We build cutting-room machines to order for makers of shoe soles, insoles and gaskets. They now want a numerically controlled travelling head die cutting press that works through a sheet by itself.

1. Volume: 30 a year. Works cost: at most €60,000 each.
2. Cutting force: 294 kN at any die position in a field 1,200 mm wide and 1,000 mm deep, with the die at any angle. The load may lie 40 mm off the head's centre.
3. Material: rubber, board, leather and foam sheets up to 1,200 mm wide, in lays up to 20 mm thick.
4. Dies: our customers' 32 mm high dies; die and holder together weigh up to 25 kg. A die change from the front takes no more than five minutes.
5. Pace: 1.5 s per cut in a 5 mm lay with 100 mm between cuts, over two shifts, in halls at 10 to 30 °C.
6. Cut pieces must come to the operator at the front, so that nobody reaches under the head.
7. Space: 3.6 m wide, 5.0 m deep and 3.0 m high with all doors shut. Working height 900 to 1,200 mm. The press must go in with one crane lift of at most 5 t.
8. Supply: 400 V three-phase from a 32 A socket, 10.5 kW connected, and air at 6 bar.
9. Safety: distances to ISO 13857, electrical equipment and stops to EN 60204-1, with no open way to moving parts from any side.
10. Shop: we print, mould, saw, turn, grind, weld, fold, cut plate and sheet, hob gears, and mill parts up to about 1 m. Foundries, forges, spring makers, extruders, heat treaters, platers and electronics assemblers supply us.

The designer's answer:

**Where 294 kN goes**

The force sets the layout. A C-frame reaching over a 1,200 mm field would carry 294 kN × 1.2 m = 353 kN m at its root, and its jaw would tilt as it opens. A closed frame with a 2,400 mm window sees at most 294 × 2.4 / 4 = 176 kN m in its beam, and the sheet can pass through it. I take the closed frame.

The head could move in both directions, but then beam and bed would have to be strong over the whole field. I let the head cross in X and the sheet move in Y, so every cut falls on one line and the bed is only 670 mm deep.

The 3 m ceiling leaves room for a beam 480 mm deep: two 20 mm webs with flanges between and below them. Its second moment of area is about 1.14 × 10⁹ mm⁴. Even if the uprights gave no help, it would bend 0.35 mm and bear 42 MPa at the top. A casting would need a very large pattern for 30 frames a year, so the frame is S355 plate, cut and welded.

Welding distorts it, and at 2,660 mm wide it is far beyond our mills. Sending it out for milling works against the cost aim. Instead, the ground bed plate, thrust strips, roller tracks and feed rails are held true in a jig, bedded in 5 mm of steel-filled resin and screwed down. Accuracy then depends on the jig.

**A head that rolls, then bears**

Rollers that carried the cut would be huge. The trolley hangs on four 52 mm cam rollers with 0.5 mm of air above it. The cut lifts it against two wear-steel strips. The contact is 2 × 390 × 99.5 mm, so the pressure is 3.8 MPa for a central load.

That lift would bend the traverse screw. The nut's bracket therefore has a tail that slides vertically in a fork on the trolley. Between cuts a heel on the bracket stands 0.5 mm above the trolley's cheek, and catches the nut if the long turning screw sags further. Whirling still has to be worked out for 1,000 rpm and tested at full speed.

The traverse servo gives 14.3 N m. Through a 2:1 belt and a 40 mm lead that is about 3.9 kN after losses, at 667 mm/s. The head weighs an estimated 375 kg with the heaviest die and needs 1.3 kN at 3.5 m/s². I stop there because harder acceleration would unload one pair of rollers. Braking from full speed takes 0.667² / (2 × 3.5) = 64 mm, so the slow-down switch stands 100 mm before the buffer.

**The ram**

A roller screw for 294 kN would take too much of the cost, so the ram is hydraulic. A 170 mm bore at 130 bar gives 295 kN; the relief valve at 135 bar leaves 5 bar for losses. The 160 mm rod is fixed to the trolley and the barrel moves. The large pressure hose then ends at the trolley, and of the oil lines only the thin lifting one follows the ram. The narrow ring of area round the rod needs just 8 l/min to lift at 50 mm/s. If the valve that holds the ram up sat on the tank, a burst lifting hose would drop the ram on hands that change a die. That valve is therefore screwed into the ram's own port, ahead of the hose.

A load 40 mm off centre is taken by two guide rings 104 mm apart: 294 × 40 / 104 = 113 kN, or 28 MPa on a ring 25 mm wide.

The pump turns only while the ram moves. In the cut it delivers 29 l/min at 130 bar, which is 6.3 kW before losses, from a 4 kW motor. A 5 mm cut lasts 0.24 s, so I accept the overload to hold down the connected power. A 20 mm lay takes 0.95 s of a cycle of about 2.3 s. At full force throughout, that is 6.3 × √(0.95 / 2.3) = 4.0 kW r.m.s. before losses, too much for the motor. Such cuts must be spaced out, and the motor's heating there is to be tested. The oil tank is also the frame's left foot, which saves floor.

**Turning the die**

Servo, 5:1 reducer and a 27:135 gear pair give 7.2 × 25 = 180 N m before losses, at 480°/s. The slewing bearing is rated 370 kN at rest, which is little margin for repeated cuts. A ground thrust ring with 0.06 mm of gap closes at an estimated 120 kN and takes the rest past the bearing.

The die sits on a 6 mm carrier that slides into two gibs and latches. The head is far behind the table's front edge, so the centre of the table lifts out in three interlocked panels and a person can step in towards it.

**Moving the sheet**

Rails under the cut would have to carry 294 kN. I let the aluminium tray slide on the ground bed, on 5 mm of graphite-filled laminate, and use rails only for the carriage at its rear. A polypropylene pad receives the die's edge. Feed travel is 1,130 mm. Two 50 mm air cylinders grip the sheet with about 2.2 kN; the jaw opens 30 mm for the 20 mm lay.

The feed uses the same bearing blocks, bearings, pulleys and belt as the traverse, which saves cost at this volume.

For pieces, a chute would need height that the low pad doesn't leave. Air or vacuum reaches the die through the head, so the head can carry a piece right and drop it on a belt that runs to the front. The head's right end, x = 860 mm, is set by that belt at 867 mm.

**Making it, joining it, reaching it**

Plate parts are laser, plasma or flame cut, covers are folded, and the fence posts and feeder beams are sawn tube. Seats for bearings and nuts are on small blocks that fit our mills. Motors, screws, rails, bearings, valves, pump and switchgear are bought.

Hoses and leads run in a carrier behind the head with a 260 mm bend radius. A cover takes in the bend where it passes the right upright.

The frame is welded and set on six feet, then the bed, strips and tracks are bedded. The head is built on a bench, lifted under the beam and hung by its two cheeks. Screw drive, power unit, feeder, table, side belt, guards and cabinet follow. The tank has a large hatch for its filter unions. Changing the ram's seals means taking the head down.

**Against the brief**

- Force: the piston gives 295 kN at 130 bar. The 25 bar of the valve that holds the ram up can take back 6.5 kN, so full force may need 132 bar, just under the relief valve's 135; to be tested. If hose and seals take more than the rest, the relief valve must be set higher. Whether the frame bears it for good is to be tested with strain gauges, after a fatigue sum for its welds; its step beside the bed is the most stressed place, an estimated 158 MPa in compression.
- Field and angle: met: the head travels 1,720 mm for the 1,200 mm width and turns 180° either way. A die that reaches 160 mm from the axis needs 74 mm of the feed to clear the clip on the pad's front edge, which leaves 1,056 mm of depth for the 1,000 mm. At full feed the jaw is still 430 mm behind the head's axis, so a strip in front of it stays uncut.
- Off-centre load: 28 MPa on the guide rings; wear to be tested.
- Sheets and lays: met, with 1,370 mm between the clamp's posts for 1,200 mm, and 30 mm under the jaw for 20 mm.
- Dies: 32 mm height met, as the carrier stands 105.8 mm over the pad and comes down 74 mm. The 25 kg load and the five-minute change are to be tested.
- Pace: 11/50 + 5/21 + 16/50 = 0.78 s of ram motion, 0.34 s for the step, plus valve time: about 1.3 s. To be tested. Missed when each piece is carried to the belt: that trip alone takes over 1 s. I see no cheap cure. May such jobs run slower, and pause while the belt is emptied?
- Two shifts at 30 °C: oil should settle near 60 °C without a cooler; to be tested. At 10 °C, the pump's suction with cold oil must be worked out.
- Pieces to the front: the belt brings them. Vacuum pick-up of porous foam is to be tested. Taking pieces off the belt breaks the light curtain and stops the press.
- Space: met, 3.25 × 4.44 × 2.58 m within 3.6 × 5.0 × 3.0 m. Working height: met, 1,050 mm at the pad, within 900 to 1,200 mm.
- Lift: about 4.2 t estimated, on one M36 eye; to be weighed, with the balance tried. DIN 580 allows that eye 4.6 t; a heavier press needs a larger one.
- Supply: the 32 A plug and 6 bar air are met, the 10.5 kW isn't shown. Motors and 24 V supply add up to 10.4 kW, but the motors' losses exceed the 0.1 kW left. The greatest draw at one time must be worked out.
- Safety: fence, interlocked doors and panels, light curtains and a category 1 stop are provided. Under the frame, between tank and leg, a gap 1,020 mm wide and 470 mm high would lead from below the table to the feeder; a welded panel shuts it down to 50 mm above the floor, as low as the tank. The fence stands under 400 mm from the moving clamp. At a height of 1,550 mm ISO 13857 would ask for at least 500 mm; at the 2,000 mm that fence and doors have, it asks for none, since the clamp's top is at 1,195 mm. Other distances and the stopping times are to be measured, and the electrical equipment tested to EN 60204-1.
- Cost: not costed; to be done against €60,000 before release. Resin bedding, shared screw drives and the plate frame serve it.

No press should be released until you have agreed to the slower pace.

design.py (build123d, millimetres) builds the pieces and their assembly, and ends with product, the parts list, where each made piece names the folder of its shop programs. Its other words: bodies: what moves as one, the first standing still; joins: how the copies of a body hold; joints: a tree, each at 0 in the pose drawn; flexible: thin and springy; stops: copies that meet at the end of a range; couples: gears, screws, belts and cables; cables: drawn only; order: each copy with the way it comes from, and how far; show: about six seconds of the product at work; in_place: wound, tied or threaded where it sits; yearly: how many are made in a year; spec: the ratings, loads, sizes and flows of such a product; turn: leaves its place by turning; drives: what moves each axis; tools: tool points with their payload; unit: two parts of one bought reducer or screw. Part 1 of 7:

FILE: design.py
"""Travelling head die cutting press of 294 kN, numerically controlled, with a turning head, a feed tray and a side belt."""

import math
from collections import namedtuple
from functools import cache

from build123d import *


# ---- Frame: two O-shaped webs, boxed in by flanges and straps
# The weldment fits none of the shop's mills, so the ground bed plate, thrust strips, tracks and rails are held true in a setting jig
CHOCK_T = 5
FRAME_HALF, FRAME_Z0, FRAME_TOP = 1330, 495, 2330
WINDOW_HALF, WINDOW_TOP, WINDOW_R = 1200, 1875, 60
SHOULDER_R, HEEL_R, STRAP_LEAD = 480, 130, 30
WEB_Y, WEB_T = 160, 20
INNER_Y = WEB_Y - WEB_T
WELD_LAND, STRAP_T, LINER_T = 5, 10, 15
LINER_RUN = 150  # the liners run on past the window's corners
TOP_FLANGE_T, LOW_FLANGE_T, LOW_FLANGE_HALF = 20, 25, 175
TOP_FLANGE_Z = FRAME_TOP - WELD_LAND
BASE_TOP = FRAME_Z0 - LOW_FLANGE_T
FLANGE_X, FLANGE_Y, FLANGE_T = WINDOW_HALF - WINDOW_R, 220, 25
FLANGE_Z = WINDOW_TOP - FLANGE_T
BED_Z, BED_T, BED_HALF, BED_X1 = 1000, 19, 335, 700  # ground from 20
BED_BEVEL, BED_BEVEL_ANGLE, BED_FLANGE_T, BED_SCREW_XS, BED_SCREW_Y = 1, 10, 25, (-1000, -690, -240, 100, 490), 260
BED_FLANGE_Z = BED_Z - BED_T - CHOCK_T - BED_FLANGE_T
RIB_T, RIB_XS = 10, (-600, 0, 600)
SILL_Z, STEP_X, STEP_R = 920, BED_X1 - 10, 30  # the webs step down to carry the side belt
SILL_X0, SILL_T = RIB_XS[-1] + RIB_T / 2, 20  # the sill runs between the webs from rib to liner, and takes the bed flange's load past the step
GUSSET_T, GUSSET_Z0, GUSSET_XS, WING_GUSSET_X = 20, 700, (-1100, -820, -560, 360, 620), 1100
REAR_POST_T, REAR_POST_Y, REAR_POST_TOP = 8, 400, 1840
EYE_X, EYE_BOSS_D, EYE_BOSS_H, EYE_THREAD, EYE_THREAD_L, EYE_CORE_L = -110, 80, 130, 36, 62, 74
STRIP_L, STRIP_W, STRIP_T, TRACK_W, TRACK_T = 2200, 99.5, 14.5, 50, 11.5  # ground from 100 x 15 and 50 x 12 bar
STRIP_Z, TRACK_Z = FLANGE_Z - CHOCK_T - STRIP_T, WINDOW_TOP + CHOCK_T + TRACK_T
BUFFER_Y, BUFFER_Z, BUFFER_POST_L, BUFFER_L = -90, 1797, 120, 30

# ---- Base: oil tank on the left, leg on the right, six levelling feet
TANK_X0, TANK_X1, TANK_Z0, TANK_HALF, TANK_T, LID_T, PUMP_WALL_T = -1420, 80, 50, 160, 10, 10, 20
TANK_L, TANK_H = TANK_X1 - TANK_X0, BASE_TOP - LID_T - TANK_Z0
TANK_HATCH_X, TANK_HATCH_Z, TANK_HATCH_W, TANK_HATCH_H, TANK_HATCH_T, TANK_HATCH_RIM = -1048, 308, 404, 256, 5, 32
GASKET_T, GASKET_SET = 3, 2.5  # screws that pass into the tank are set in thread sealant
NECK_D, NECK_WALL, NECK_L, NECK_LEAN, NECK_Z = 50, 3, 165, 40, 280
GLASS_X, GLASS_Z, GLASS_PITCH = -793, 190, 76  # filled to the top of the glass: 75 l with ram, hoses and filter
PUMP_Z, PUMP_PCD, PUMP_HOLE, PUMP_FLANGE_D = 250, 215, 182, 250  # IEC 112 B5 flange
SUCTION, STRAINER_D, STRAINER_DROP = (0, -55, -265), 120, 117  # the strainer lies 95 under the oil
TANK_TIE_W, TANK_WAY_D = 60, 42
DRAIN_X, DRAIN_Z = -1040, 75
LEG_X, LEG_W, LEG_D, LEG_WALL, BASE_PANEL_T = 1150, 100, 300, 10, 3
FOOT_Y, FOOT_XS, FOOT_D, FOOT_H, FOOT_STUD_Z = 365, (-1215, 30, LEG_X), 170, 32, 100  # each foot levels by 10 down and 12 up
OUTRIGGER_Y, OUTRIGGER_Z, OUTRIGGER_W, OUTRIGGER_WALL = 420, 60, 100, 10
TOE_W, TOE_ROOT_H, TOE_TIP_H, TOE_T = 90, 90, 56, 6
MANIFOLD_X, MANIFOLD_Z, MANIFOLD_W, MANIFOLD_H, MANIFOLD_T = -750, 350, 150, 120, 69.5  # ground from 70
VALVE_PORTS = {"P": (0, -16.7), "A": (10.3, -1.6), "B": (-10.3, -1.6), "T": (23.8, 9.5)}  # ISO 4401-05 about the middle of its bolts: seen with P on top, A and T lie left
TANK_PORTS = {"P": (-3, -19), "T": (27, 13)}  # G3/4 in the manifold's back, set apart for their unions
VALVE_BOLTS, OILWAY_D = [(x, y) for x in (-27, 27) for y in (-23, 23)], 11
MODULE_T, VALVE_T, HOLDING_L = 50, 80, 45  # the holding valve stands on the ram's port, so that the ram stays up if its hose bursts
ELBOW_Z, ELBOW_L = 30, 45  # on the trolley: it turns the pressure hose to the rear without a bend
FILTER_X, FILTER_Z, FILTER_PORT_X, FILTER_W, FILTER_H = -1010, 400, 22, 160, 70  # opposite the hatch, through which its unions are reached

# ---- Trolley and traverse
HEAD_X, TRAVERSE = -860, 1720
TROLLEY_W, TROLLEY_D, TROLLEY_T, LIFT_GAP = 390, 450, 59, 0.5  # the cut lifts the trolley by LIFT_GAP onto the thrust strips
TROLLEY_TOP = STRIP_Z - LIFT_GAP
TROLLEY_Z = TROLLEY_TOP - TROLLEY_T
CHEEK_T, CHEEK_H = 25, 184
REST_Y, REST_L, REST_R = CHEEK_H - 2, 50, 7
ROLLER_D, ROLLER_W, ROLLER_STUD, ROLLER_COLLAR, ROLLER_X = 52, 24, 20, 24, 165  # KRE 52: their eccentrics set LIFT_GAP; all four bear up to 3.5 m/s2
SIDE_ROLLER_D, SIDE_ROLLER_W, SIDE_ROLLER_STUD, SIDE_ROLLER_COLLAR, SIDE_ROLLER_X = 26, 12, 10, 13, 150  # KRE 26
SOCKET_D, SIDE_NUT_Z, SIDE_PLAY = 26, 11, 0.05  # the front pair is locked on the bench; the rear pair sets the play from below, by a key through a box spanner
FORK_W, FORK_Y, FORK_H, FORK_T, FORK_PLAY = 110, 130, 90, 50, 0.04  # the nut bracket's tail slides up and down in the fork, so the trolley lifts and the screw stays straight
FORK_SCREW_X, FORK_SCREW_Y, DOWEL_D, DOWEL_L = 38, 30, 10, 40  # the dowels pass the thrust of the screw from the fork to the cheek
ROLLER_Z, SIDE_ROLLER_Y = TRACK_Z + ROLLER_D / 2, FLANGE_Y - STRIP_W - SIDE_ROLLER_D / 2 - SIDE_PLAY
LOOP_Y, LOOP_Z, LOOP_W, LOOP_H, LOOP_WALL, LOOP_TOP = 470, 1520, 120, 60, 4, 2060  # behind the rear posts
LOOP_PLATE_Y0, LOOP_PLATE_H = 310, 70
CHAIN_X, CHAIN_R, CHAIN_W, CHAIN_H, CHAIN_T, CHAIN_LINKS, CHAIN_RUN = 215, 260, 111, 60, 6, 9, 7  # links in the bend of the cable carrier, which rolls on by half the traverse, and in its lower run
CHAIN_Z, CHAIN_PITCH = LOOP_Z + LOOP_WALL + CHAIN_H / 2 + CHAIN_R, round(math.pi * CHAIN_R / CHAIN_LINKS)
LOOP_BRACKET_W, LOOP_BRACKET_T = 100, 5
LOOP_LANES = ((26, -32), (18, -9), (12, 7), (9, 18), (8, 27), (8, 36), (4, 43))  # diameter and place of each hose and lead in the loop
HOSE_CLAMP_X, HOSE_CLAMP_T, HOSE_CLAMP_H, HOSE_CLAMP_HALF, HOSE_NIP = -600, 20, 36, 55.5, 0.4

# ---- Screw drives: traverse and feed share blocks, bearings, pulleys and belt
SCREW_D, JOURNAL_D, STUB_D, AXIS_H = 40, 25, 20, 77.5
TRAVERSE_LEAD, TRAVERSE_X0, TRAVERSE_Z, TRAVERSE_SPAN = 40, -1270, 2005, 2400
FEED_LEAD, FEED_Y0, FEED_SPAN = 20, 1790, 1490
BLOCK_W, BLOCK_T, BLOCK_FOOT, BLOCK_TOWER = 140, 50, 25, 84
SEAT_D, SEAT_W, SEAT_LIP_D, SHIM_T = 52, 15, 46, 0.5  # bearings 7205 and 6205; the shim is chosen so that the motor plate clamps the outer rings
SEAT_DEPTH, FLOAT_Z, SHAFT_NUT_W = 2 * SEAT_W + SHIM_T, 5, 9
NUT_D, NUT_L, NUT_FLANGE_D, NUT_FLANGE_T, NUT_PCD = 63, 80, 93, 14, 78  # DIN 69051, size 40
NUT_BLOCK_W, NUT_BLOCK_T, NUT_BRACKET_T, NUT_BRACKET_L, NUT_BRACKET_STEP = 100, 40, 39, 155, TROLLEY_D / 2 + CHEEK_T - WEB_Y - AXIS_H
NUT_BRACKET_HEEL, NUT_BRACKET_HEEL_W, NUT_BRACKET_RELIEF = TRAVERSE_Z - TROLLEY_Z - REST_Y - LIFT_GAP, 20, 60
MOTOR_PLATE_T, BELT_CENTRES, BELT_TAKE_UP = 15, 177.1, 4  # a belt of 660; the motor slides in slots to fit and tension it
COVER_HOLES, COVER_Z, COVER_T, COVER_GAP = ((92, -22), (92, 22)), -68, 2, 6  # over the feed belt
FEED_BUFFER_X, FEED_BUFFER_Y, FEED_STOP_T, FEED_STOP_L = -100, 22, 20, 60
SWITCH_W, SWITCH_H, SWITCH_T, SWITCH_GAP = 36, 66, 25, 2.5
TRAVERSE_LIMIT, SLOW_ZONE, FEED_LIMIT = 15, 100, 25  # how far before its buffer a switch trips: the head needs 64 to slow to 100 mm/s and then 2 to stop, the tray 16
SERVO_W, SERVO_PILOT, SERVO_PCD, SERVO_SHAFT, SERVO_FLANGE_T, TRAVERSE_SERVO_L, FEED_SERVO_L = 130, 110, 145, 22, 12, 300, 240
KEY_W, KEY_L, KEY_Z, KEY_SEAT = 6, 32, -39, 3.5  # DIN 6885
BIG_TEETH, SMALL_TEETH, BELT_PITCH, BELT_W, BELT_T, PULLEY_W, PULLEY_Z = 40, 20, 10, 25, 2, 28, -48  # AT10
BIG_D, SMALL_D = (round(n * BELT_PITCH / math.pi - 1.8, 1) for n in (BIG_TEETH, SMALL_TEETH))

# ---- Ram: the rod hangs from the trolley, the barrel moves. 170 bore at 130 bar gives 294 kN
# The pump turns only while the ram moves, at the speed that its drive sets: 68 l/min and 50 mm/s in approach, 29 l/min and 21 mm/s in the cut, and 8 l/min
# at 75 bar for 50 mm/s back. A 5 mm lay takes 16 of stroke and 0.9 s, with the head's step 1.3 s. At that rate and full force 0.9 kW warms the tank by 30 K
RAM_UP, RAM_DOWN, RAM_SPARE = 56, 74, 15  # the die meets the pad at RAM_DOWN; the spare stroke is for lower dies, pad wear and the spring of the frame
ROD_D, BORE_D, BARREL_D, SPIGOT_D, SPIGOT_H, OIL_BORE = 160, 170, 190, 80, 14, 24.5
GLAND_TOP, GLAND_D, GLAND_RIM, GLAND_L, GLAND_THREAD, GLAND_LAND, GLAND_NOTCHES = 1670, 200, 15, 66, 180, 176, 60
GLAND_FLUTE_D, GLAND_FLUTE_PCD = 6, GLAND_D + 2
GLAND_NOSE, PORT_RELIEF_D, PORT_RELIEF_L = 29, 173, 20  # the piston seal passes the lift port in the relief
LEAD_IN, LEAD_IN_ANGLE = 1, 20  # each bore that a seal enters opens by this much a side (ISO 3601-2)
LEAD_IN_RUN = 1 / math.tan(math.radians(LEAD_IN_ANGLE))
BARREL_TOP, PISTON_L, PISTON_LAND = GLAND_TOP - GLAND_RIM, 83, 70  # guide rings 25 wide and 104 apart in the cut: 35 MPa if it lies 50 off the axis
PISTON_Z = GLAND_TOP - GLAND_L - RAM_DOWN - RAM_SPARE - PISTON_L
PISTON_RING, PISTON_SEAL = (BORE_D - 3, 4, 29), (BORE_D - 15, 35, 45)  # groove floor, from, to
ROD_RING, ROD_SEAL, WIPER = (ROD_D + 3, 10, 35), (ROD_D + 10, 41, 49), (ROD_D + 8, 57, 62)
BARREL_Z = PISTON_Z - RAM_UP
BARREL_LAND, FINE_PITCH, RETURN_PORT_Z = 185, 2, GLAND_TOP - GLAND_L - 10
COLUMN_Z, COLUMN_TOP, COLUMN_D, COLLAR_D, COLLAR_H = 1255, 1475, 220, 240, 50
BARREL_SPIGOT = COLUMN_TOP - BARREL_Z - 25  # barrel, gland and air pipe are set in thread locker
G14, G38, G34, G1 = 13.157, 16.662, 26.441, 33.249  # ISO 228 pipe threads; the fittings are set in sealant
GUIDE_Y, GUIDE_D, GUIDE_L, SLEEVE_D, SLEEVE_BORE, SLEEVE_H, SLEEVE_FLANGE_D, SLEEVE_FLANGE_T = 175, 40, 450, 60, 44, 190, 100, 12
BUSH_D, BUSH_L, GUIDE_SEAT = 48, 40, 36
SETTER_R, SETTER_ANGLE, SETTER_UP, SETTER_DOWN = 175, 205, 28, 12  # its lowest setting lies within the spare stroke
STRIKER_W, STRIKER_Z, STRIKER_H, STRIKER_WALL = 50, 1367, 115, 3
SETTER_TIP = STRIKER_Z + STRIKER_H - RAM_DOWN  # the probe slows the pump for the last millimetre; the rod's switch leaves the striker as the die meets the pad, and ends the stroke
PROBE_XY = (-120, 150)

# ---- Turning head
SLEW_BORE, SLEW_SPLIT, SLEW_D, SLEW_H = 100, 144, 185, 38
HOUSING_R, HOUSING_LOBE_X, HOUSING_LOBE_Y, HOUSING_T, SKIRT_H, SKIRT_WALL = 245, 262, 40, 11.5, 30, 15  # the plate is ground from 12 and not welded; its underside stays bare, as the thrust face
HOUSING_Z = COLUMN_Z - HOUSING_T
MODULE, WHEEL_TEETH, PINION_TEETH, BACKLASH = 3, 135, 27, 0.15
GEAR_CENTRES, PINION_ANGLE = MODULE * (WHEEL_TEETH + PINION_TEETH) / 2, -45
PLATE_Z, PLATE_W, PLATE_T, PLATE_CORNER, CONE_R, CONE_DROP = 1162, 480, 45, 15, 235, 0.2
WHEEL_Z, WHEEL_FACE, WHEEL_RAISE, WHEEL_HUB_D, WHEEL_BOSS_D, WHEEL_PILOT_H = PLATE_Z + PLATE_T, 25, 5.5, 200, 140, 6
RING_D, RING_BORE, RING_PCD, RING_GAP = COLUMN_D, 186, 203, 0.06  # the ring is ground to this gap, which closes at 120 kN and takes the cut past the bearing
RING_Z = WHEEL_Z + WHEEL_RAISE + WHEEL_FACE
RING_T = round(HOUSING_Z - RING_Z - RING_GAP, 2)
PINION_Z, PINION_FACE, PINION_HUB_D, PINION_L, REDUCER_SHAFT = WHEEL_Z + 4, 27, 55, 42, 32
PINION_KEY_W, PINION_KEYWAY = 10, REDUCER_SHAFT / 2 + 3.3  # DIN 6885
REDUCER_W, REDUCER_H, REDUCER_PILOT, REDUCER_RATIO, TURN_SERVO_L, TURN_SERVO_PILOT, TURN_SERVO_PCD = 142, 105, 100, 5, 215, 130, 165
AIR_PIPE_D, AIR_BORE, AIR_ROOF, AIR_PORT_Z, AIR_WAY_L, AIR_SOCKET_L = 20, 7, COLUMN_Z + 45, 1330, 40, 20
LATCH_W, LATCH_D, LATCH_R, PLATE_PILOT_D, PLATE_PILOT_H, EJECT_BORE = 42, 30, 8, 60, 4, 10
CARRIER_W, CARRIER_L, CARRIER_T, CARRIER_CORNER, DIE_H = 275, 500, 6, 40, 31.8
GRIP_SLOT_Y, BOLT_LIFT = -PLATE_W / 2 + LATCH_D / 2, 6.5
DIE_STOP_W, DIE_STOP_D, DIE_STOP_H = 20, 30, 38
GIB_W, GIB_H, GIB_L, GIB_LIP, GIB_REBATE = 30, 12, 470, 8, CARRIER_T + 0.2
GIB_MOUTH, GIB_MOUTH_ANGLE = 4, 20  # lead-in for the carrier, below and sideways
AIR_SLOT_L, AIR_SLOT_W, PLATE_HOLE_XS, PLATE_HOLE_D, PLATE_HOLE_Z = 230, 18, (-170, -95, 95, 170), 5.5, 20
SEAL_L, SEAL_W, SEAL_BAND, SEAL_T, SEAL_GROOVE = 240, 28, 6, 4, 2.6  # foam round the carrier's air slot, squeezed by 30%

# ---- Feed tray with its pad and clamp
FEED_X, FEED_TRAVEL = -85, 1130
TRAY_W, TRAY_Y0, TRAY_Y1, TRAY_T, PAD_T, EDGE_T = 1580, -104, 1650, 20, 25, 6  # the tray is of tooling plate, sold milled flat
SLIDE_T = 5  # graphite-filled laminate under the tray, which runs dry on the ground bed
TRAY_TOP = BED_Z + SLIDE_T + TRAY_T
EDGE_HOLE_XS, EDGE_HOLE_D = range(560, 761, 25), 7
PAD_Z = TRAY_TOP + PAD_T
CLIP_X, CLIP_W, CLIP_T, PAD_PLAY = 402, 90, 3, 6
CARRIAGE_Y, CARRIAGE_W, CARRIAGE_D, CARRIAGE_T = 1570, 1480, 170, 19  # ground from 20; it stops 20 short of the bed, which is the travel of its buffer
RAIL_X, RAIL_Y0, RAIL_L, RAIL_W, RAIL_H, RUNNER_H, RUNNER_Y = 325, 338, 1360, 23, 22, 36, 43  # size 25 profile rail
RAIL_Z, RAIL_CHOCK_W = BED_Z - CARRIAGE_T - RUNNER_H, 40
BEAM_TOP = RAIL_Z - CHOCK_T
BEAM_W, BEAM_H, BEAM_WALL, BEAM_Y1, BEAM_PLATE_T = 80, 120, 8, 1800, 15
CROSS_W, CROSS_T, CROSS_YS, STAND_D, STAND_FOOT_H = 100, 20, (340, 1750), 30, 50
CROSS_Z = BEAM_TOP - BEAM_H
NUT_BLOCK_TOP = BED_Z - CARRIAGE_T - CROSS_Z - AXIS_H
CLAMP_Y, CLAMP_L, CLAMP_W, CLAMP_TOP_W, CLAMP_Z0, CLAMP_KNEE, CLAMP_TOP, CLAMP_SKIN = 1590, 1470, 140, 80, 1075, 1137, 1195, 2
CLAMP_ARCHES, ARCH_W, ARCH_H = (-650, -200, 0, 200, 650), 44, 44
BRIDGE_W, BRIDGE_T, POST_D, POST_X, CYLINDER_X, CYLINDER_L = 70, 20, 40, 705, 400, 70
BRIDGE_Z = CLAMP_TOP - CLAMP_SKIN - BRIDGE_T
JAW_L, JAW_W, JAW_T, CLAMP_STROKE, CYLINDER_W, CYLINDER_HOLES = 1340, 60, 15, 30, 64, 50

# ---- Front table
TABLE_X, TABLE_Y0, TABLE_Z, TABLE_PLATE_T, TABLE_PLATE_Z = -100, -1690, 998, 12, 790
TABLE_Y1 = -BED_HALF - TABLE_PLATE_T
TABLE_HALF, CENTRE_HALF, ARM_W, ARM_H, ARM_WALL, BAR_T = 800, 410, 50, 100, 4, 20
PANEL_T, PANEL_W = 3, TABLE_HALF - ARM_W - CENTRE_HALF - BAR_T
PANEL_XS = [TABLE_X + s * (CENTRE_HALF + BAR_T + PANEL_W / 2) for s in (-1, 1)]
TIE_W, TIE_H, TIE_WALL, TIE_YS = 40, 90, 3, (TABLE_Y0 + PANEL_T + 20, -1060, -480)
LEAF_T, LEAF_Z, LEAF_H, LEAF_GAP, HATCH_L, HATCH_H, HATCH_PULL = 2, 996, 36, 2, 380, 92, 130
LEAF_L = (TABLE_Y1 - TABLE_Y0 - HATCH_L) // 2
LEDGE_W, LEDGE_H = 15, 20
HOOK_T, HOOK_W, HOOK_TOE, HOOK_TOE_H, HOOK_YS = 5, 25, 10, 8, (TABLE_Y0 + 45, TABLE_Y0 + 350)  # the hatch's hooks run under the ledges
LEDGE_STOP_Y, LEDGE_STOP_L, LEDGE_GAP = HOOK_YS[1] - HOOK_T / 2 - HATCH_PULL, 30, 12  # drawn to its stop, it still lies on them, and its rear hooks lift out through the gap
COVER_SWITCH_H, COVER_SWITCH_T, COVER_SWITCH_GAP = 50, 20, 3  # one under the hatch and each leaf
HANDLE_PITCH, HANDLE_Z, LOCK_X, LOCK_Z = 120, 942, 262, 964
CAM_Z, CAM_T, CAM_L, CAM_W, CAM_ANGLE, KEEPER_W, KEEPER_H, KEEPER_T, KEEPER_Z = -25.2, 3, 50, 16, -50, 25, 25, 6, 905
WING_W, WING_H, WING_T, WING_X_LEFT, WING_X_RIGHT, WING_Y_RIGHT = 60, 30, 3, -880, 1032, -1570
WING_Z = TABLE_Z + WING_T
LATH_X, LATH_W, LATH_H, LATH_Y0, LATH_L = -934, 30, 18, -1630, 1530
SPARE_DIE_XY = (-1058, -1210)
STATION_W, STATION_H, STATION_D, START_BOX_X, START_BOX_W = 205, 82, 70, 662, 76

# ---- Guards, hood, pendant arm
GUARD_X0, GUARD_T, NOSE_TOP, GUARD_TOP, LIP_W = 1028, 2, 1340, 2015, 30
HOOD_Y, HOOD_T, HOOD_X1, HOOD_TOP, HOOD_Z0, HOOD_LID_Y = -310, 3, 1168, 2400, 1990, -60
GUARD_SLOPE = (GUARD_TOP - NOSE_TOP) / (HOOD_Y - TABLE_Y0)
MESH_HOLE, MESH_PITCH, MESH_Y0, MESH_Y1, MESH_Z0, MESH_TOP = 20, 35, -1400, -370, 1075, 1790
CURTAIN_Y, CURTAIN_Z, CURTAIN_W, CURTAIN_H = -1650, 1027, 30, 260  # light curtain inside the noses, from just over the side belt upward
SLOPE_Y, SLOPE_DROP, SLOPE_L = -1655, 48, 1470  # its second part runs on under the guards' sloping tops to the band
SIGN_W, SIGN_H, SIGN_Z, SIGN_T = 140, 128, 1172, 1
BAND_Z0, BAND_STEP, BAND_WALL = 1835, 15, 2
HOOD_STAY_XS, HOOD_STAY_Y, HOOD_STAY_D, HOOD_STAY_WALL = (-1100, -500, 100, 700), -100, 30, 8
BOOM_W, BOOM_H, BOOM_WALL, BOOM_Z, BOOM_Y0, BOOM_BRACKET_T, BOOM_BRACKET_Y = 160, 80, 5, 2245, -2100, 15, -720
BOOM_X = -FRAME_HALF - BOOM_BRACKET_T - BOOM_W / 2
DRIVE_BOX_Z, DRIVE_BOX_T = 1800, 2
PENDANT_Y, PENDANT_D, PENDANT_WALL, PENDANT_Z, PENDANT_PLATE_T = -2020, 60, 4, 1750, 8

# ---- Side belt
BELT_X, BELT_Z, DRUM_YS, DRUM_D, DRUM_L, DRUM_WALL = 867, 975, (-1640, 480), 100, 264, 6
BAND_W, BAND_T, CROWN, CROWN_L = 258, 3, 0.6, 70
STRINGER_GAP, STRINGER_T, STRINGER_H, STRINGER_END = 270, 10, 100, 60
STRINGER_Y0, STRINGER_L = DRUM_YS[0] + STRINGER_END, DRUM_YS[1] - DRUM_YS[0] - 2 * STRINGER_END
END_PLATE_T, END_PLATE_H, END_PLATE_NOSE, END_PLATE_TAIL, END_PLATE_XS = 15, 96, 50, 160, (80, 125)
TAKE_UP = (-8, 20)  # travel of the tail drum
DRUM_SEAT_D, DRUM_SEAT_LIP_D, DRUM_SEAT_W, DRUM_JOURNAL, HUB_D, HUB_T, WORM_SHAFT = 41.98, 36, 12, 20, 90, 20, 14  # bearings 6004 in N7 seats
STOP_TOP, STOP_T, STOP_Y, STOP_GAP = 1125, 3, 5, 0.5  # the stop plate stands over the flat run, closer than the thinnest piece
STOP_Z = BELT_Z + DRUM_D / 2 + BAND_T + STOP_GAP
RUNG_YS, RUNG_W, RUNG_WALL, SLIDER_T = (-1400, -830, -260, 300), 30, 3, 3
BELT_SPACER_YS, BELT_SPACER_D, BELT_SPACER_WALL = (-1300, -620), 25, 6
WORM_W, HUB_KEY_W, HUB_KEY_L, HUB_KEY_Z, HUB_KEY_SEAT = 78, 5, 40, 86, 3  # DIN 6885
HOLLOW_Z, END_WASHER_D, END_WASHER_T = 15, 22, 2  # a screw and washer draw the hollow shaft against the hub's shoulder

# ---- Cabinet and rear fence
CABINET_X0, CABINET_W, CABINET_Y0, CABINET_D, CABINET_Z0, CABINET_H, CABINET_T = 1015, 460, 560, 300, 900, 1150, 2
CABINET_X = CABINET_X0 + CABINET_W / 2
HANGER_X, HANGER_ZS, HANGER_W, HANGER_WALL, HANGER_PLATE_W, HANGER_PLATE_T = 1270, (1000, 1440), 60, 8, 120, 12
CHASSIS_Y, CHASSIS_W, CHASSIS_H, CHASSIS_T, CABINET_RETURN = CABINET_Y0 + 22, 404, CABINET_H - 30, 4, 24
BOOM_HOLE, ENTRY_XS, ENTRY_YS = 25, range(-175, 176, 50), (-30, 30, 90, -90)
CABLE_GLANDS = {16: (8.5, 19, 22), 25: (17, 29, 32)}  # by thread: bore, and the flats of gland and nut. M16 grips 4 to 8, M25 grips 9 to 17
ENTRIES = {d: [(ENTRY_XS[k], y) for y, columns in zip(ENTRY_YS, rows) for k in columns] for d, rows in ((16, ((0, 1, 2, 5, 6, 7), (), range(8), range(5))), (25, ((3, 4), range(8))))}
FAN_W, FAN_T, FAN_HOLES, FAN_Y, FAN_Z = 120, 25, 105, 75, CABINET_H - 90
STUD_D, STUD_L, LUG_T, LUG_L = 6, 12, 1, 22
BOARD_W, BOARD_H, BOARD_T, BOARD_HOLES, BOARD_XZ, BOARD_LIFT = 120, 80, 1.6, [(x, y) for x in (-55, 55) for y in (-35, 35)], (1370, 1080), 8
BOARD_TERMINALS = {"J1": (-36, 31), "J2": (10, 31), "J3": (38, -31), "J4": (8, -31), "J5": (-32, -31)}  # supply, inputs, ram down, ram up, air valves
# Switchgear on the chassis: middle x, middle z, width, height, depth
GEAR = {"Traverse drive": (1400, 1680, 90, 230, 190), "Turning drive": (1300, 1680, 80, 230, 190), "Feed drive": (1205, 1680, 80, 230, 190),
        "Pump drive": (1100, 1680, 100, 230, 190), "Braking resistor": (1415, 1930, 55, 150, 60), "Mains filter": (1350, 1930, 60, 150, 85),
        "Branch breakers": (1180, 1930, 270, 110, 75), "Controller": (1355, 1450, 180, 110, 85),
        "Safety relay": (1225, 1450, 45, 110, 115), "Power supply": (1150, 1450, 70, 110, 120), "Breakers": (1068, 1450, 54, 110, 75),
        "Drive contactors": (1395, 1270, 100, 110, 100), "Control fuses": (1290, 1270, 55, 110, 90), "Belt starter": (1210, 1270, 55, 110, 120),
        "Isolator": (1100, 1270, 70, 110, 90), "Terminal strip": (1172, 1080, 256, 60, 50)}
ISOLATOR_SHAFT = (0, 25)  # from the isolator's middle
MAINS_XY, MAINS_D, MAINS_L = (1325, 700), 64, 160  # IEC 60309 plug
FENCE_Y, FENCE_JOINT, FENCE_Z0, FENCE_TOP, FENCE_T, FENCE_POST, FENCE_POST_WALL = 2200, 25, 180, 2000, 2, 40, 3  # 180 over the floor, and 2000 high since the clamp moves close to it (ISO 13857)
SCREEN_X = WINDOW_HALF + REAR_POST_T
FENCE_X0, FENCE_X1 = -SCREEN_X - FENCE_T, CABINET_X0
FENCE_HOLE, FENCE_PITCH, FENCE_ROWS, FENCE_MESH_Z, FENCE_SHOE, FENCE_SHOE_T = 20, 25, 16, 1310, 120, 6  # two M10 anchors hold each shoe to the floor on site
BAR_W, BAR_WALL, SILL_TOP = 30, 2, 1000  # rails that frame each sheet
SCREEN_Y0, SCREEN_TOP, DOOR_POST_Y, RIGHT_SCREEN_Y1, SKIRT_TOP = WEB_Y + 20, 2200, 1340, 546, 865  # tall screens on both sides of the head; cables pass between them and the web
LOOP_COVER_X, LOOP_COVER_ZS, LOOP_COVER_HALF = 1390, (1505, 2125), 66  # at the end of the traverse the carrier's bend reaches x = 1365, inside this cover
DOOR_W, DOOR_H, DOOR_Z, DOOR_YS, DOOR_RIM, DOOR_LAP, DOOR_GRIP_X, DOOR_COLUMNS, DOOR_SWING = 780, 1000, 1485, (1760, 1320), 22, 10, 320, 24, 90
HINGE_D, HINGE_L, HINGE_PIN, HINGE_OFF, HINGE_Y, DOOR_SWITCH_H, DOOR_KEY_X = 14, 80, 8, 8, 385, 40, 15

# ---- Standard fasteners: screws in trolley, ram, head and screw drives are of class 10.9 and set in thread locker
PITCH = {3: 0.5, 4: 0.7, 5: 0.8, 6: 1, 8: 1.25, 10: 1.5, 12: 1.75, 16: 2, 20: 2.5}
CLEARANCE = {3: 3.4, 4: 4.5, 5: 5.5, 6: 6.6, 8: 9, 10: 11, 12: 13.5, 16: 17.5, 20: 22}
COUNTERBORE = {6: 11, 8: 15, 10: 18, 12: 20}
CAP, BUTTON, SUNK, HEX, GRUB, WOOD = "ISO4762", "ISO7380", "ISO10642", "ISO4017", "ISO4026", "WOOD"
HEADS = {CAP: {3: (5.5, 3, 2.5), 4: (7, 4, 3), 5: (8.5, 5, 4), 6: (10, 6, 5), 8: (13, 8, 6), 10: (16, 10, 8), 12: (18, 12, 10)},
         BUTTON: {3: (5.7, 1.65, 2), 4: (7.6, 2.2, 2.5), 5: (9.5, 2.75, 3), 6: (10.5, 3.3, 4), 8: (14, 4.4, 5)},
         HEX: {6: (10, 4, 0), 8: (13, 5.3, 0), 10: (16, 6.4, 0), 12: (18, 7.5, 0)}}
RIVET_NUTS = {3: (5.1, 9), 5: (7, 12), 6: (9, 14), 10: (13, 19)}  # hole and length
SINK = {SUNK: 2.24, WOOD: 2}  # countersunk heads, in diameters
UP, DOWN, LEFT, RIGHT, FRONT, BACK = (0, 0, 1), (0, 0, -1), (-1, 0, 0), (1, 0, 0), (0, -1, 0), (0, 1, 0)
SIDES = (-1, 1)


def facing(origin, z_dir, x_dir=None):
    """A place whose own z points along z_dir."""
    return Location(Plane(origin, x_dir=x_dir or (BACK if abs(z_dir[0]) > 0.9 else RIGHT), z_dir=z_dir))


def front(x, y, z):
    """A plate seen from the front: its x runs to the right, its y up, its thickness toward the front."""
    return facing((x, y, z), FRONT)


def side(x, y, z):
    """A plate seen from the right: its x runs to the rear, its y up, its thickness to the right."""
    return facing((x, y, z), RIGHT)


def polar(r, angle):
    return r * math.cos(math.radians(angle)), r * math.sin(math.radians(angle))


def ring(d, count, z, start=0):
    return [(*polar(d / 2, start + 360 * k / count), z) for k in range(count)]


def grid(xs, ys, zs):
    return [(x, y, z) for x in xs for y in ys for z in zs]


def pair(v):
    return -v, v


# ---- Where each copy stands
HEAD = Pos(HEAD_X, 0, 0)
TRAVERSE_AXIS = facing((TRAVERSE_X0, -WEB_Y - AXIS_H, TRAVERSE_Z), RIGHT, UP)
FEED_AXIS = facing((FEED_X, FEED_Y0, CROSS_Z + AXIS_H), FRONT)
AXES, SPANS = (TRAVERSE_AXIS, FEED_AXIS), (TRAVERSE_SPAN, FEED_SPAN)
FAR_ENDS = [axis * Pos(0, 0, span) * Rot(0, 180, 0) for axis, span in zip(AXES, SPANS)]
NUTS = [TRAVERSE_AXIS * Pos(0, 0, HEAD_X - NUT_BRACKET_T / 2 - TRAVERSE_X0), FEED_AXIS * Pos(0, 0, FEED_Y0 - CARRIAGE_Y - NUT_BLOCK_T / 2)]
MOTORS = [axis * Pos(BELT_CENTRES, 0, 0) for axis in AXES]
PINION_AXIS = HEAD * Pos(*polar(GEAR_CENTRES, PINION_ANGLE))
SETTER_AXIS = HEAD * Pos(*polar(SETTER_R, SETTER_ANGLE))
STRIKER_RAY = HEAD * Rot(0, 0, SETTER_ANGLE)
CHEEKS = [HEAD * Rot(0, 0, turn) * front(0, -TROLLEY_D / 2, TROLLEY_Z) for turn in (0, 180)]
ROLLERS = [cheek * Pos(x, ROLLER_Z - TROLLEY_Z, 0) for cheek in CHEEKS for x in pair(ROLLER_X)]
SIDE_ROLLERS = [HEAD * Pos(p) for p in grid(pair(SIDE_ROLLER_X), pair(SIDE_ROLLER_Y), [TROLLEY_TOP])]
CARRIERS = [HEAD * Pos(0, 0, PLATE_Z - GIB_REBATE), Pos(*SPARE_DIE_XY, WING_Z + DIE_H)]
TANK_HATCH = front(TANK_HATCH_X, -TANK_HALF - GASKET_SET, TANK_HATCH_Z)
NECK = Pos(TANK_HATCH_X, -TANK_HALF - GASKET_SET - TANK_HATCH_T, NECK_Z) * Rot(NECK_LEAN, 0, 0)
PUMP_AXIS = facing((TANK_X0 - GASKET_SET, 0, PUMP_Z), LEFT, FRONT)
MANIFOLD = facing((MANIFOLD_X, TANK_HALF + GASKET_SET, MANIFOLD_Z), BACK, LEFT)
FILTER = facing((FILTER_X, TANK_HALF + GASKET_SET, FILTER_Z), BACK, LEFT)
FORK = CHEEKS[0] * Pos(0, FORK_Y, CHEEK_T)
FEET = grid(FOOT_XS, pair(FOOT_Y), [0])
TOES = [Pos(FOOT_XS[0], 0, OUTRIGGER_Z) * Rot(0, 0, turn) * Pos(0, TANK_HALF, 0) for turn in (0, 180)]
TOE_L = OUTRIGGER_Y - TANK_HALF
TOE_FALL = math.degrees(math.atan2(TOE_ROOT_H - TOE_TIP_H, TOE_L))
RUNNERS = [Pos(FEED_X + x, CARRIAGE_Y + y, RAIL_Z) for x in pair(RAIL_X) for y in pair(RUNNER_Y)]
STANDS = grid([FEED_X + x for x in pair(RAIL_X)], [y + 25 for y in CROSS_YS], [0])
CLAMP = Pos(FEED_X, CLAMP_Y, 0)
CYLINDERS = [CLAMP * Pos(x, 0, BRIDGE_Z) for x in pair(CYLINDER_X)]
DRUMS = [side(BELT_X, y, BELT_Z) for y in DRUM_YS]
DRUM_ENDS = [drum * turn for drum in DRUMS for turn in (Rot(0, 0, 0), Rot(180, 0, 0))]
END_PLATE_X = STRINGER_GAP / 2 + STRINGER_T
WORM_FACE = DRUMS[0] * Pos(0, 0, END_PLATE_X + END_PLATE_T)
WORM_MOTOR = facing((30, -45, 47), FRONT, UP)
GUARD_MID = (GUARD_X0 + WINDOW_HALF) / 2
WING_TUBE_X = WINDOW_HALF - GUARD_T - WING_W / 2
HATCH = Pos(TABLE_X, TABLE_Y0 + HATCH_L / 2, LEAF_Z)
STATION = front(PANEL_XS[0], TABLE_Y0, TABLE_Z - 2 * PANEL_T - TIE_H)
CABINET_FLOOR = Pos(CABINET_X, CABINET_Y0 + CABINET_D / 2, CABINET_Z0)
CHASSIS = facing((CABINET_X, CHASSIS_Y, CABINET_Z0 + CABINET_H / 2), BACK, LEFT)
BOARD = facing((BOARD_XZ[0], CHASSIS_Y + CHASSIS_T + BOARD_LIFT, BOARD_XZ[1]), BACK, LEFT)
FENCE_POSTS = [(FENCE_X0 + FENCE_T + FENCE_POST / 2, FENCE_Y - FENCE_POST / 2), (FENCE_JOINT, FENCE_Y - FENCE_POST / 2), (FENCE_X1 - FENCE_POST / 2 - FENCE_T, FENCE_Y - FENCE_POST / 2)]
FENCE_POSTS.append((FENCE_POSTS[0][0], DOOR_POST_Y))
RAIL_ZS = (FENCE_Z0 + BAR_W / 2, SILL_TOP - BAR_W / 2, FENCE_TOP - BAR_W / 2)
LEFT_BAR_X, RIGHT_BAR_X, RIGHT_BAR_Y0 = BAR_W / 2 - SCREEN_X, FENCE_X1 - FENCE_T - BAR_W / 2, CABINET_Y0 + CABINET_D + CABINET_T
DOORS = [facing((x, y, DOOR_Z), out, BACK) for x, y, out in zip((FENCE_X0, FENCE_X1), DOOR_YS, (LEFT, RIGHT))]
HINGES = [door * Pos(-DOOR_W / 2 - HINGE_OFF, y, HINGE_OFF) for door in DOORS for y in pair(HINGE_Y)]
DOOR_SWITCHES = [Pos(x, y + DOOR_GRIP_X, FENCE_TOP - BAR_W) * Rot(0, 0, turn) for x, y, turn in zip((FENCE_X0, FENCE_X1), DOOR_YS, (180, 0))]
SLOPE_Z = NOSE_TOP + GUARD_SLOPE * (SLOPE_Y - TABLE_Y0) - SLOPE_DROP * math.hypot(1, GUARD_SLOPE)
SLOPE_BARS = [facing((s * (WINDOW_HALF - GUARD_T - CURTAIN_W / 2), SLOPE_Y, SLOPE_Z), (0, 1, GUARD_SLOPE), (-s, 0, 0)) for s in SIDES]
LEDGE_XS, LEDGE_Z, LEAF_YS = [TABLE_X + x for x in pair(CENTRE_HALF - LEDGE_W / 2)], LEAF_Z - LEAF_H - LEDGE_H / 2, [TABLE_Y0 + HATCH_L + LEAF_L * k for k in (0.5, 1.5)]
COVER_SWITCHES = [side(LEDGE_XS[0] + LEDGE_W / 2, y, LEAF_Z - LEAF_T - COVER_SWITCH_GAP - COVER_SWITCH_H / 2) for y in (TABLE_Y0 + HATCH_PULL, *LEAF_YS)]
TRIPS = [lead - NUT_BLOCK_T / 2 for lead in (TRAVERSE_LIMIT, SLOW_ZONE)]
SWITCHES = [*[front(HEAD_X + x, -WEB_Y, TRAVERSE_Z) for x in (*TRIPS, *[TRAVERSE - x for x in TRIPS[::-1]])],  # limit, home and slow-down, slow-down, limit
            *[side(FEED_X - RAIL_X + BEAM_W / 2, CARRIAGE_Y + y, BED_Z - CARRIAGE_T - SWITCH_GAP - SWITCH_H / 2) for y in (CARRIAGE_D / 2 - FEED_LIMIT, -40, FEED_LIMIT - FEED_TRAVEL - CARRIAGE_D / 2)]]
FEED_BUFFERS = [((FEED_BUFFER_X, FEED_BUFFER_Y, NUT_BLOCK_T), UP), ((FEED_BUFFER_X, -FEED_BUFFER_Y, 0), DOWN)]  # on the nut block, to the front and to the rear
LOCK = front(LOCK_X, TABLE_Y0 + 1, LOCK_Z)
FAN = CABINET_FLOOR * facing((CABINET_W / 2 - CABINET_T, FAN_Y, FAN_Z), LEFT)
STUDS = [CABINET_FLOOR * facing((CABINET_W / 2, 60, 90), LEFT, UP), CABINET_FLOOR * facing((60, CABINET_D / 2 + CABINET_T, 250), FRONT, DOWN)]  # on the cabinet and on its door
FRAME_EARTH = facing((1290, WEB_Y, 900), BACK, DOWN)

AT = {
    "Front web": [front(0, -INNER_Y, FRAME_Z0)], "Rear web": [front(0, WEB_Y, FRAME_Z0)],
    "Top flange": [Pos(0, 0, TOP_FLANGE_Z - TOP_FLANGE_T)], "Track flange": [Pos(0, 0, FLANGE_Z)], "Low flange": [Pos(0, 0, BASE_TOP)],
    "Bed flange": [Pos(0, 0, BED_FLANGE_Z)], "Bed chock": [Pos(0, 0, BED_Z - BED_T - CHOCK_T)], "Bed plate": [Pos(0, 0, BED_Z - BED_T)], "Sill": [Pos(SILL_X0, 0, SILL_Z - WELD_LAND - SILL_T)],
    "Right strap": [front(FRAME_HALF - WELD_LAND, INNER_Y, FRAME_Z0)], "Left strap": [front(-FRAME_HALF + WELD_LAND, INNER_Y, FRAME_Z0)],
    "Upright liner": [side(x, 0, BED_FLANGE_Z - LINER_RUN) for x in (-WINDOW_HALF - WELD_LAND - LINER_T, WINDOW_HALF + WELD_LAND)],
    "Beam rib": [side(x - RIB_T / 2, 0, WINDOW_TOP) for x in RIB_XS], "Bed rib": [side(x - RIB_T / 2, 0, FRAME_Z0) for x in RIB_XS],
    "Front gusset": [facing((x + GUSSET_T / 2, -WEB_Y, GUSSET_Z0), LEFT, FRONT) for x in GUSSET_XS],
    "Rear gusset": [side(x - GUSSET_T / 2, WEB_Y, GUSSET_Z0) for x in GUSSET_XS],
    "Wing gusset": [facing((WING_GUSSET_X + GUSSET_T / 2, -WEB_Y, GUSSET_Z0), LEFT, FRONT)],
    "Left rear post": [side(-WINDOW_HALF - REAR_POST_T, WEB_Y, WING_Z)], "Right rear post": [side(WINDOW_HALF, WEB_Y, WING_Z)],
    "Eye boss": [Pos(EYE_X, 0, TOP_FLANGE_Z)], "Lifting eye": [Pos(EYE_X, 0, TOP_FLANGE_Z + EYE_BOSS_H) * Rot(0, 0, -35)],
    "Boom bracket": [side(-FRAME_HALF - BOOM_BRACKET_T, 0, BOOM_Z)],
    "Hanger": [front(HANGER_X, CABINET_Y0 - HANGER_PLATE_T, z) for z in HANGER_ZS], "Hanger plate": [front(HANGER_X, CABINET_Y0, z) for z in HANGER_ZS],
    **{name: [Rot(0, 0, turn) * Pos(0, FLANGE_Y, z) for turn in (0, 180)]
       for name, z in (("Thrust strip", STRIP_Z), ("Strip chock", FLANGE_Z - CHOCK_T), ("Track chock", WINDOW_TOP), ("Track", WINDOW_TOP + CHOCK_T))},
    "Buffer post": [facing((s * (WINDOW_HALF + WELD_LAND), BUFFER_Y, BUFFER_Z), (-s, 0, 0)) for s in SIDES],
    "Buffer": [facing((s * (WINDOW_HALF + WELD_LAND - BUFFER_POST_L), BUFFER_Y, BUFFER_Z), (-s, 0, 0)) for s in SIDES]
              + [NUTS[1] * facing(*seat) for seat in FEED_BUFFERS],
    # base
    "Tank front": [front(TANK_X0, -TANK_HALF + TANK_T, TANK_Z0)], "Tank back": [front(TANK_X0, TANK_HALF, TANK_Z0)],
    "Tank end": [side(TANK_X1 - TANK_T, 0, TANK_Z0)], "Pump wall": [side(TANK_X0, 0, TANK_Z0)],
    "Tank floor": [Pos(TANK_X0 + PUMP_WALL_T, 0, TANK_Z0)], "Tank lid": [Pos(TANK_X0, 0, BASE_TOP - LID_T)],
    "Tank tie": [Pos(FOOT_XS[0], 0, OUTRIGGER_Z + TOE_ROOT_H - TANK_T)], "Drain plug": [front(DRAIN_X, -TANK_HALF, DRAIN_Z)],
    "Pump gasket": [PUMP_AXIS * Pos(0, 0, -GASKET_SET)], "Strainer": [PUMP_AXIS * facing(SUCTION, BACK)], "Manifold gasket": [MANIFOLD * Pos(0, 0, -GASKET_SET)],
    "Leg": [Pos(LEG_X, 0, OUTRIGGER_Z - LEG_WALL)], "Base panel": [front(TANK_X1, BASE_PANEL_T / 2, TANK_Z0)],
    "Tank outrigger": [facing((FOOT_XS[1], s * TANK_HALF, OUTRIGGER_Z + OUTRIGGER_W / 2), (0, s, 0), (-s, 0, 0)) for s in SIDES],
    "Leg outrigger": [facing((LEG_X, s * LEG_D / 2, OUTRIGGER_Z + OUTRIGGER_W / 2), (0, s, 0), (-s, 0, 0)) for s in SIDES],
    "Toe sole": TOES, "Toe cheek": [toe * side(x, 0, 0) for toe in TOES for x in (-TOE_W / 2, TOE_W / 2 - TOE_T)],
    "Toe top": [toe * Pos(0, 0, TOE_ROOT_H) * Rot(-TOE_FALL, 0, 0) * Pos(0, 1, -TOE_T) for toe in TOES],
    "Levelling foot": [Pos(p) for p in FEET], "Foot nut": [Pos(p) * Pos(0, 0, OUTRIGGER_Z - 18) for p in FEET],

    "Foot lock nut": [Pos(p) * Pos(0, 0, OUTRIGGER_Z + OUTRIGGER_WALL) for p in FEET],
    "Tank gasket": [front(TANK_HATCH_X, -TANK_HALF, TANK_HATCH_Z)], "Tank hatch": [TANK_HATCH], "Filler neck": [NECK], "Filler cap": [NECK * Pos(0, 0, NECK_L)],
    "Sight glass": [front(GLASS_X, -TANK_HALF, GLASS_Z)], "Pump": [PUMP_AXIS], "Pump motor": [PUMP_AXIS * Pos(0, 0, 14)],
    "Manifold": [MANIFOLD], "Relief valve": [MANIFOLD * Pos(0, 0, MANIFOLD_T)], "Holding valve": [HOLDING := HEAD * Rot(0, 0, 35) * facing((BARREL_D / 2, 0, RETURN_PORT_Z), RIGHT)],
    "Ram valve": [MANIFOLD * Pos(0, 0, MANIFOLD_T + MODULE_T)], "Oil filter": [FILTER], "Filter gasket": [FILTER * Pos(0, 0, -GASKET_SET)],
    "Pressure switch": [MANIFOLD * facing((VALVE_PORTS["P"][0], -MANIFOLD_H / 2, MANIFOLD_T / 2), FRONT)],
    "Pressure union": [MANIFOLD * facing((VALVE_PORTS["A"][0], MANIFOLD_H / 2, MANIFOLD_T / 2), BACK), MANIFOLD * facing((*TANK_PORTS["P"], 0), DOWN)],
    "Pressure elbow": [HEAD * facing((TROLLEY_W / 2, 0, TROLLEY_Z + TROLLEY_T / 2), RIGHT)],
    "Return union": [MANIFOLD * facing((-MANIFOLD_W / 2, VALVE_PORTS["B"][1], MANIFOLD_T / 2), LEFT), HOLDING * Pos(0, 0, HOLDING_L)],
    "Tank union": [MANIFOLD * facing((*TANK_PORTS["T"], 0), DOWN), *[FILTER * facing((x, 0, 0), DOWN) for x in pair(FILTER_PORT_X)]],
    # trolley and screw drives
    "Trolley": [HEAD * Pos(0, 0, TROLLEY_Z)], "Cheek": CHEEKS, "Roller stud": ROLLERS, "Roller": ROLLERS, "Roller nut": [at * Pos(0, 0, CHEEK_T) for at in ROLLERS],
    "Side roller stud": SIDE_ROLLERS, "Side roller": SIDE_ROLLERS, "Side roller nut": [at * facing((0, 0, -SIDE_NUT_Z), DOWN) for at in SIDE_ROLLERS],
    "Nut fork": [FORK], "Dowel": [FORK * Pos(x, 0, -DOWEL_L / 2) for x in pair(FORK_SCREW_X)], "Oil distributor": [HEAD * Pos(12, -TROLLEY_D / 2 - 5, TROLLEY_Z)],
    "Loop bracket": [HEAD * side(-LOOP_BRACKET_W / 2, TROLLEY_D / 2 + CHEEK_T, TROLLEY_Z)],
    "Cable carrier": [front(CHAIN_X, LOOP_Y + CHAIN_W / 2, CHAIN_Z)], "Loop support": [side(-WINDOW_HALF, LOOP_Y, LOOP_Z)], "Loop end plate": [side(x, LOOP_Y, LOOP_Z) for x in (-WINDOW_HALF, WINDOW_HALF - REAR_POST_T)],
    "Hose clamp": [side(HOSE_CLAMP_X - HOSE_CLAMP_T / 2, LOOP_Y, LOOP_Z + LOOP_WALL), side(HEAD_X - HOSE_CLAMP_T / 2, LOOP_Y, LOOP_TOP)],
    "Screw block": [*AXES, *FAR_ENDS], "Motor plate": [axis * Pos(0, 0, -MOTOR_PLATE_T) for axis in AXES],
    "Traverse screw": [TRAVERSE_AXIS], "Traverse nut": NUTS[:1], "Nut bracket": NUTS[:1], "Feed screw": [FEED_AXIS], "Feed nut": NUTS[1:], "Nut block": NUTS[1:],
    "Thrust bearing inner": (FIXED := [axis * Pos(0, 0, z) for axis in AXES for z in (0, SEAT_W)]), "Thrust bearing outer": FIXED,
    "Screw bearing inner": (FLOATING := [end * Pos(0, 0, FLOAT_Z) for end in FAR_ENDS]), "Screw bearing outer": FLOATING,
    "Shaft nut": [at * Pos(0, 0, -SHAFT_NUT_W) for at in (*AXES, *FLOATING)], "Shim": [axis * Pos(0, 0, 2 * SEAT_W) for axis in AXES],
    "Servo nut": [motor * facing(p, DOWN) for motor in MOTORS for p in ring(SERVO_PCD, 4, -MOTOR_PLATE_T, 45)],
    "Belt cover": [FEED_AXIS * Pos(0, 0, COVER_Z - COVER_T)], "Cover spacer": [FEED_AXIS * Pos(*xy, COVER_Z) for xy in COVER_HOLES],
    "Traverse servo": MOTORS[:1], "Traverse rotor": MOTORS[:1], "Feed servo": [MOTORS[1] * Rot(0, 0, -90)], "Feed rotor": MOTORS[1:],
    "Screw key": [axis * facing((STUB_D / 2 - KEY_SEAT, 0, KEY_Z), RIGHT) for axis in AXES],
    "Screw pulley": [axis * Pos(0, 0, PULLEY_Z) for axis in AXES], "Motor pulley": [motor * Pos(0, 0, PULLEY_Z) for motor in MOTORS],
    "Toothed belt": [axis * Pos(0, 0, PULLEY_Z + (PULLEY_W - BELT_W) / 2) for axis in AXES], "Limit switch": SWITCHES,
    # ram
    "Piston rod": [HEAD * Pos(0, 0, PISTON_Z)], "Spigot seal": [HEAD * Pos(0, 0, TROLLEY_Z + SPIGOT_H / 2)],
    "Piston seal": [HEAD * Pos(0, 0, PISTON_Z + PISTON_SEAL[1])], "Piston ring": [HEAD * Pos(0, 0, PISTON_Z + PISTON_RING[1])],
    "Barrel": [HEAD * Pos(0, 0, BARREL_Z) * Rot(0, 0, 35)], "Barrel seal": [HEAD * Pos(0, 0, BARREL_Z + 7)],
    "Gland": [GLAND := HEAD * Pos(0, 0, GLAND_TOP - GLAND_L)], "Gland seal": [GLAND * Pos(0, 0, 6)],
    "Rod ring": [GLAND * Pos(0, 0, ROD_RING[1])], "Rod seal": [GLAND * Pos(0, 0, ROD_SEAL[1])], "Wiper": [GLAND * Pos(0, 0, WIPER[1])],
    "Column": [HEAD * Pos(0, 0, COLUMN_Z)], "Air pipe": [HEAD * Pos(0, 0, AIR_ROOF)], "Air seal": [HEAD * Pos(0, 0, COLUMN_Z - 4)],
    "Air fitting": [HEAD * Rot(0, 0, 35) * facing((COLUMN_D / 2, 0, AIR_PORT_Z), RIGHT)],
    "Guide rod": [HEAD * Pos(0, GUIDE_Y, TROLLEY_Z - GUIDE_L)], "Guide sleeve": [HEAD * Pos(0, GUIDE_Y, COLUMN_Z + SLEEVE_FLANGE_T)],
    "Sleeve flange": [HEAD * Pos(0, GUIDE_Y, COLUMN_Z)], "Guide bush": [HEAD * Pos(0, GUIDE_Y, COLUMN_Z + SLEEVE_FLANGE_T + SLEEVE_H - BUSH_L)],
    "Stroke setter": [SETTER_AXIS * Pos(0, 0, TROLLEY_Z)], "Setter rod": [SETTER_AXIS * Pos(0, 0, TROLLEY_Z)],
    "Striker": [STRIKER_RAY * Pos(SETTER_R, 0, STRIKER_Z)], "Striker spacer": [STRIKER_RAY * side(COLLAR_D / 2, 0, COLUMN_TOP - COLLAR_H / 2)],
    "Stroke probe": [HEAD * Pos(*PROBE_XY, TROLLEY_Z)], "Probe rod": [HEAD * Pos(*PROBE_XY, COLUMN_Z)],
    # turning head
    "Slewing outer": [HEAD * Pos(0, 0, COLUMN_Z)], "Slewing inner": [HEAD * Pos(0, 0, COLUMN_Z)],
    "Housing plate": [HEAD * Pos(0, 0, HOUSING_Z)], "Housing skirt": [HEAD * Pos(0, 0, HOUSING_Z - SKIRT_H)],
    "Housing rib": [PINION_AXIS * front(-REDUCER_W / 2 - 0.5, -35, COLUMN_Z)],
    "Gear wheel": [HEAD * Pos(0, 0, WHEEL_Z) * Rot(0, 0, PINION_ANGLE)], "Pinion": [PINION_AXIS * Pos(0, 0, PINION_Z) * Rot(0, 0, PINION_ANGLE)],
    "Thrust ring": [HEAD * Pos(0, 0, RING_Z)],
    "Reducer": [REDUCER := PINION_AXIS * Pos(0, 0, COLUMN_Z)], "Reducer output": [REDUCER * Rot(0, 0, PINION_ANGLE)], "Reducer input": [REDUCER],
    "Turning servo": [TURN_MOTOR := REDUCER * Pos(0, 0, REDUCER_H) * Rot(0, 0, 90)], "Turning rotor": [TURN_MOTOR],
    "Head plate": [HEAD * Pos(0, 0, PLATE_Z)], "Carrier seal": [HEAD * Pos(0, 0, PLATE_Z + SEAL_GROOVE - SEAL_T)],
    "Gib": [HEAD * Rot(0, 0, turn) * Pos(CARRIER_W / 2 + 0.5, 0, PLATE_Z) for turn in (0, 180)],
    "Die latch": [LATCH := HEAD * Pos(0, GRIP_SLOT_Y, PLATE_Z)], "Latch bolt": [LATCH], "Die stop": [HEAD * side(-DIE_STOP_W / 2, PLATE_W / 2, PLATE_Z)],
    "Die carrier": CARRIERS, "Die": CARRIERS,
    # feeder
    "Feed beam": [facing((FEED_X + x, WEB_Y + BEAM_PLATE_T, BEAM_TOP - BEAM_H / 2), BACK, LEFT) for x in pair(RAIL_X)],
    "Beam plate": [front(FEED_X + x, WEB_Y + BEAM_PLATE_T, BEAM_TOP - BEAM_H / 2) for x in pair(RAIL_X)],
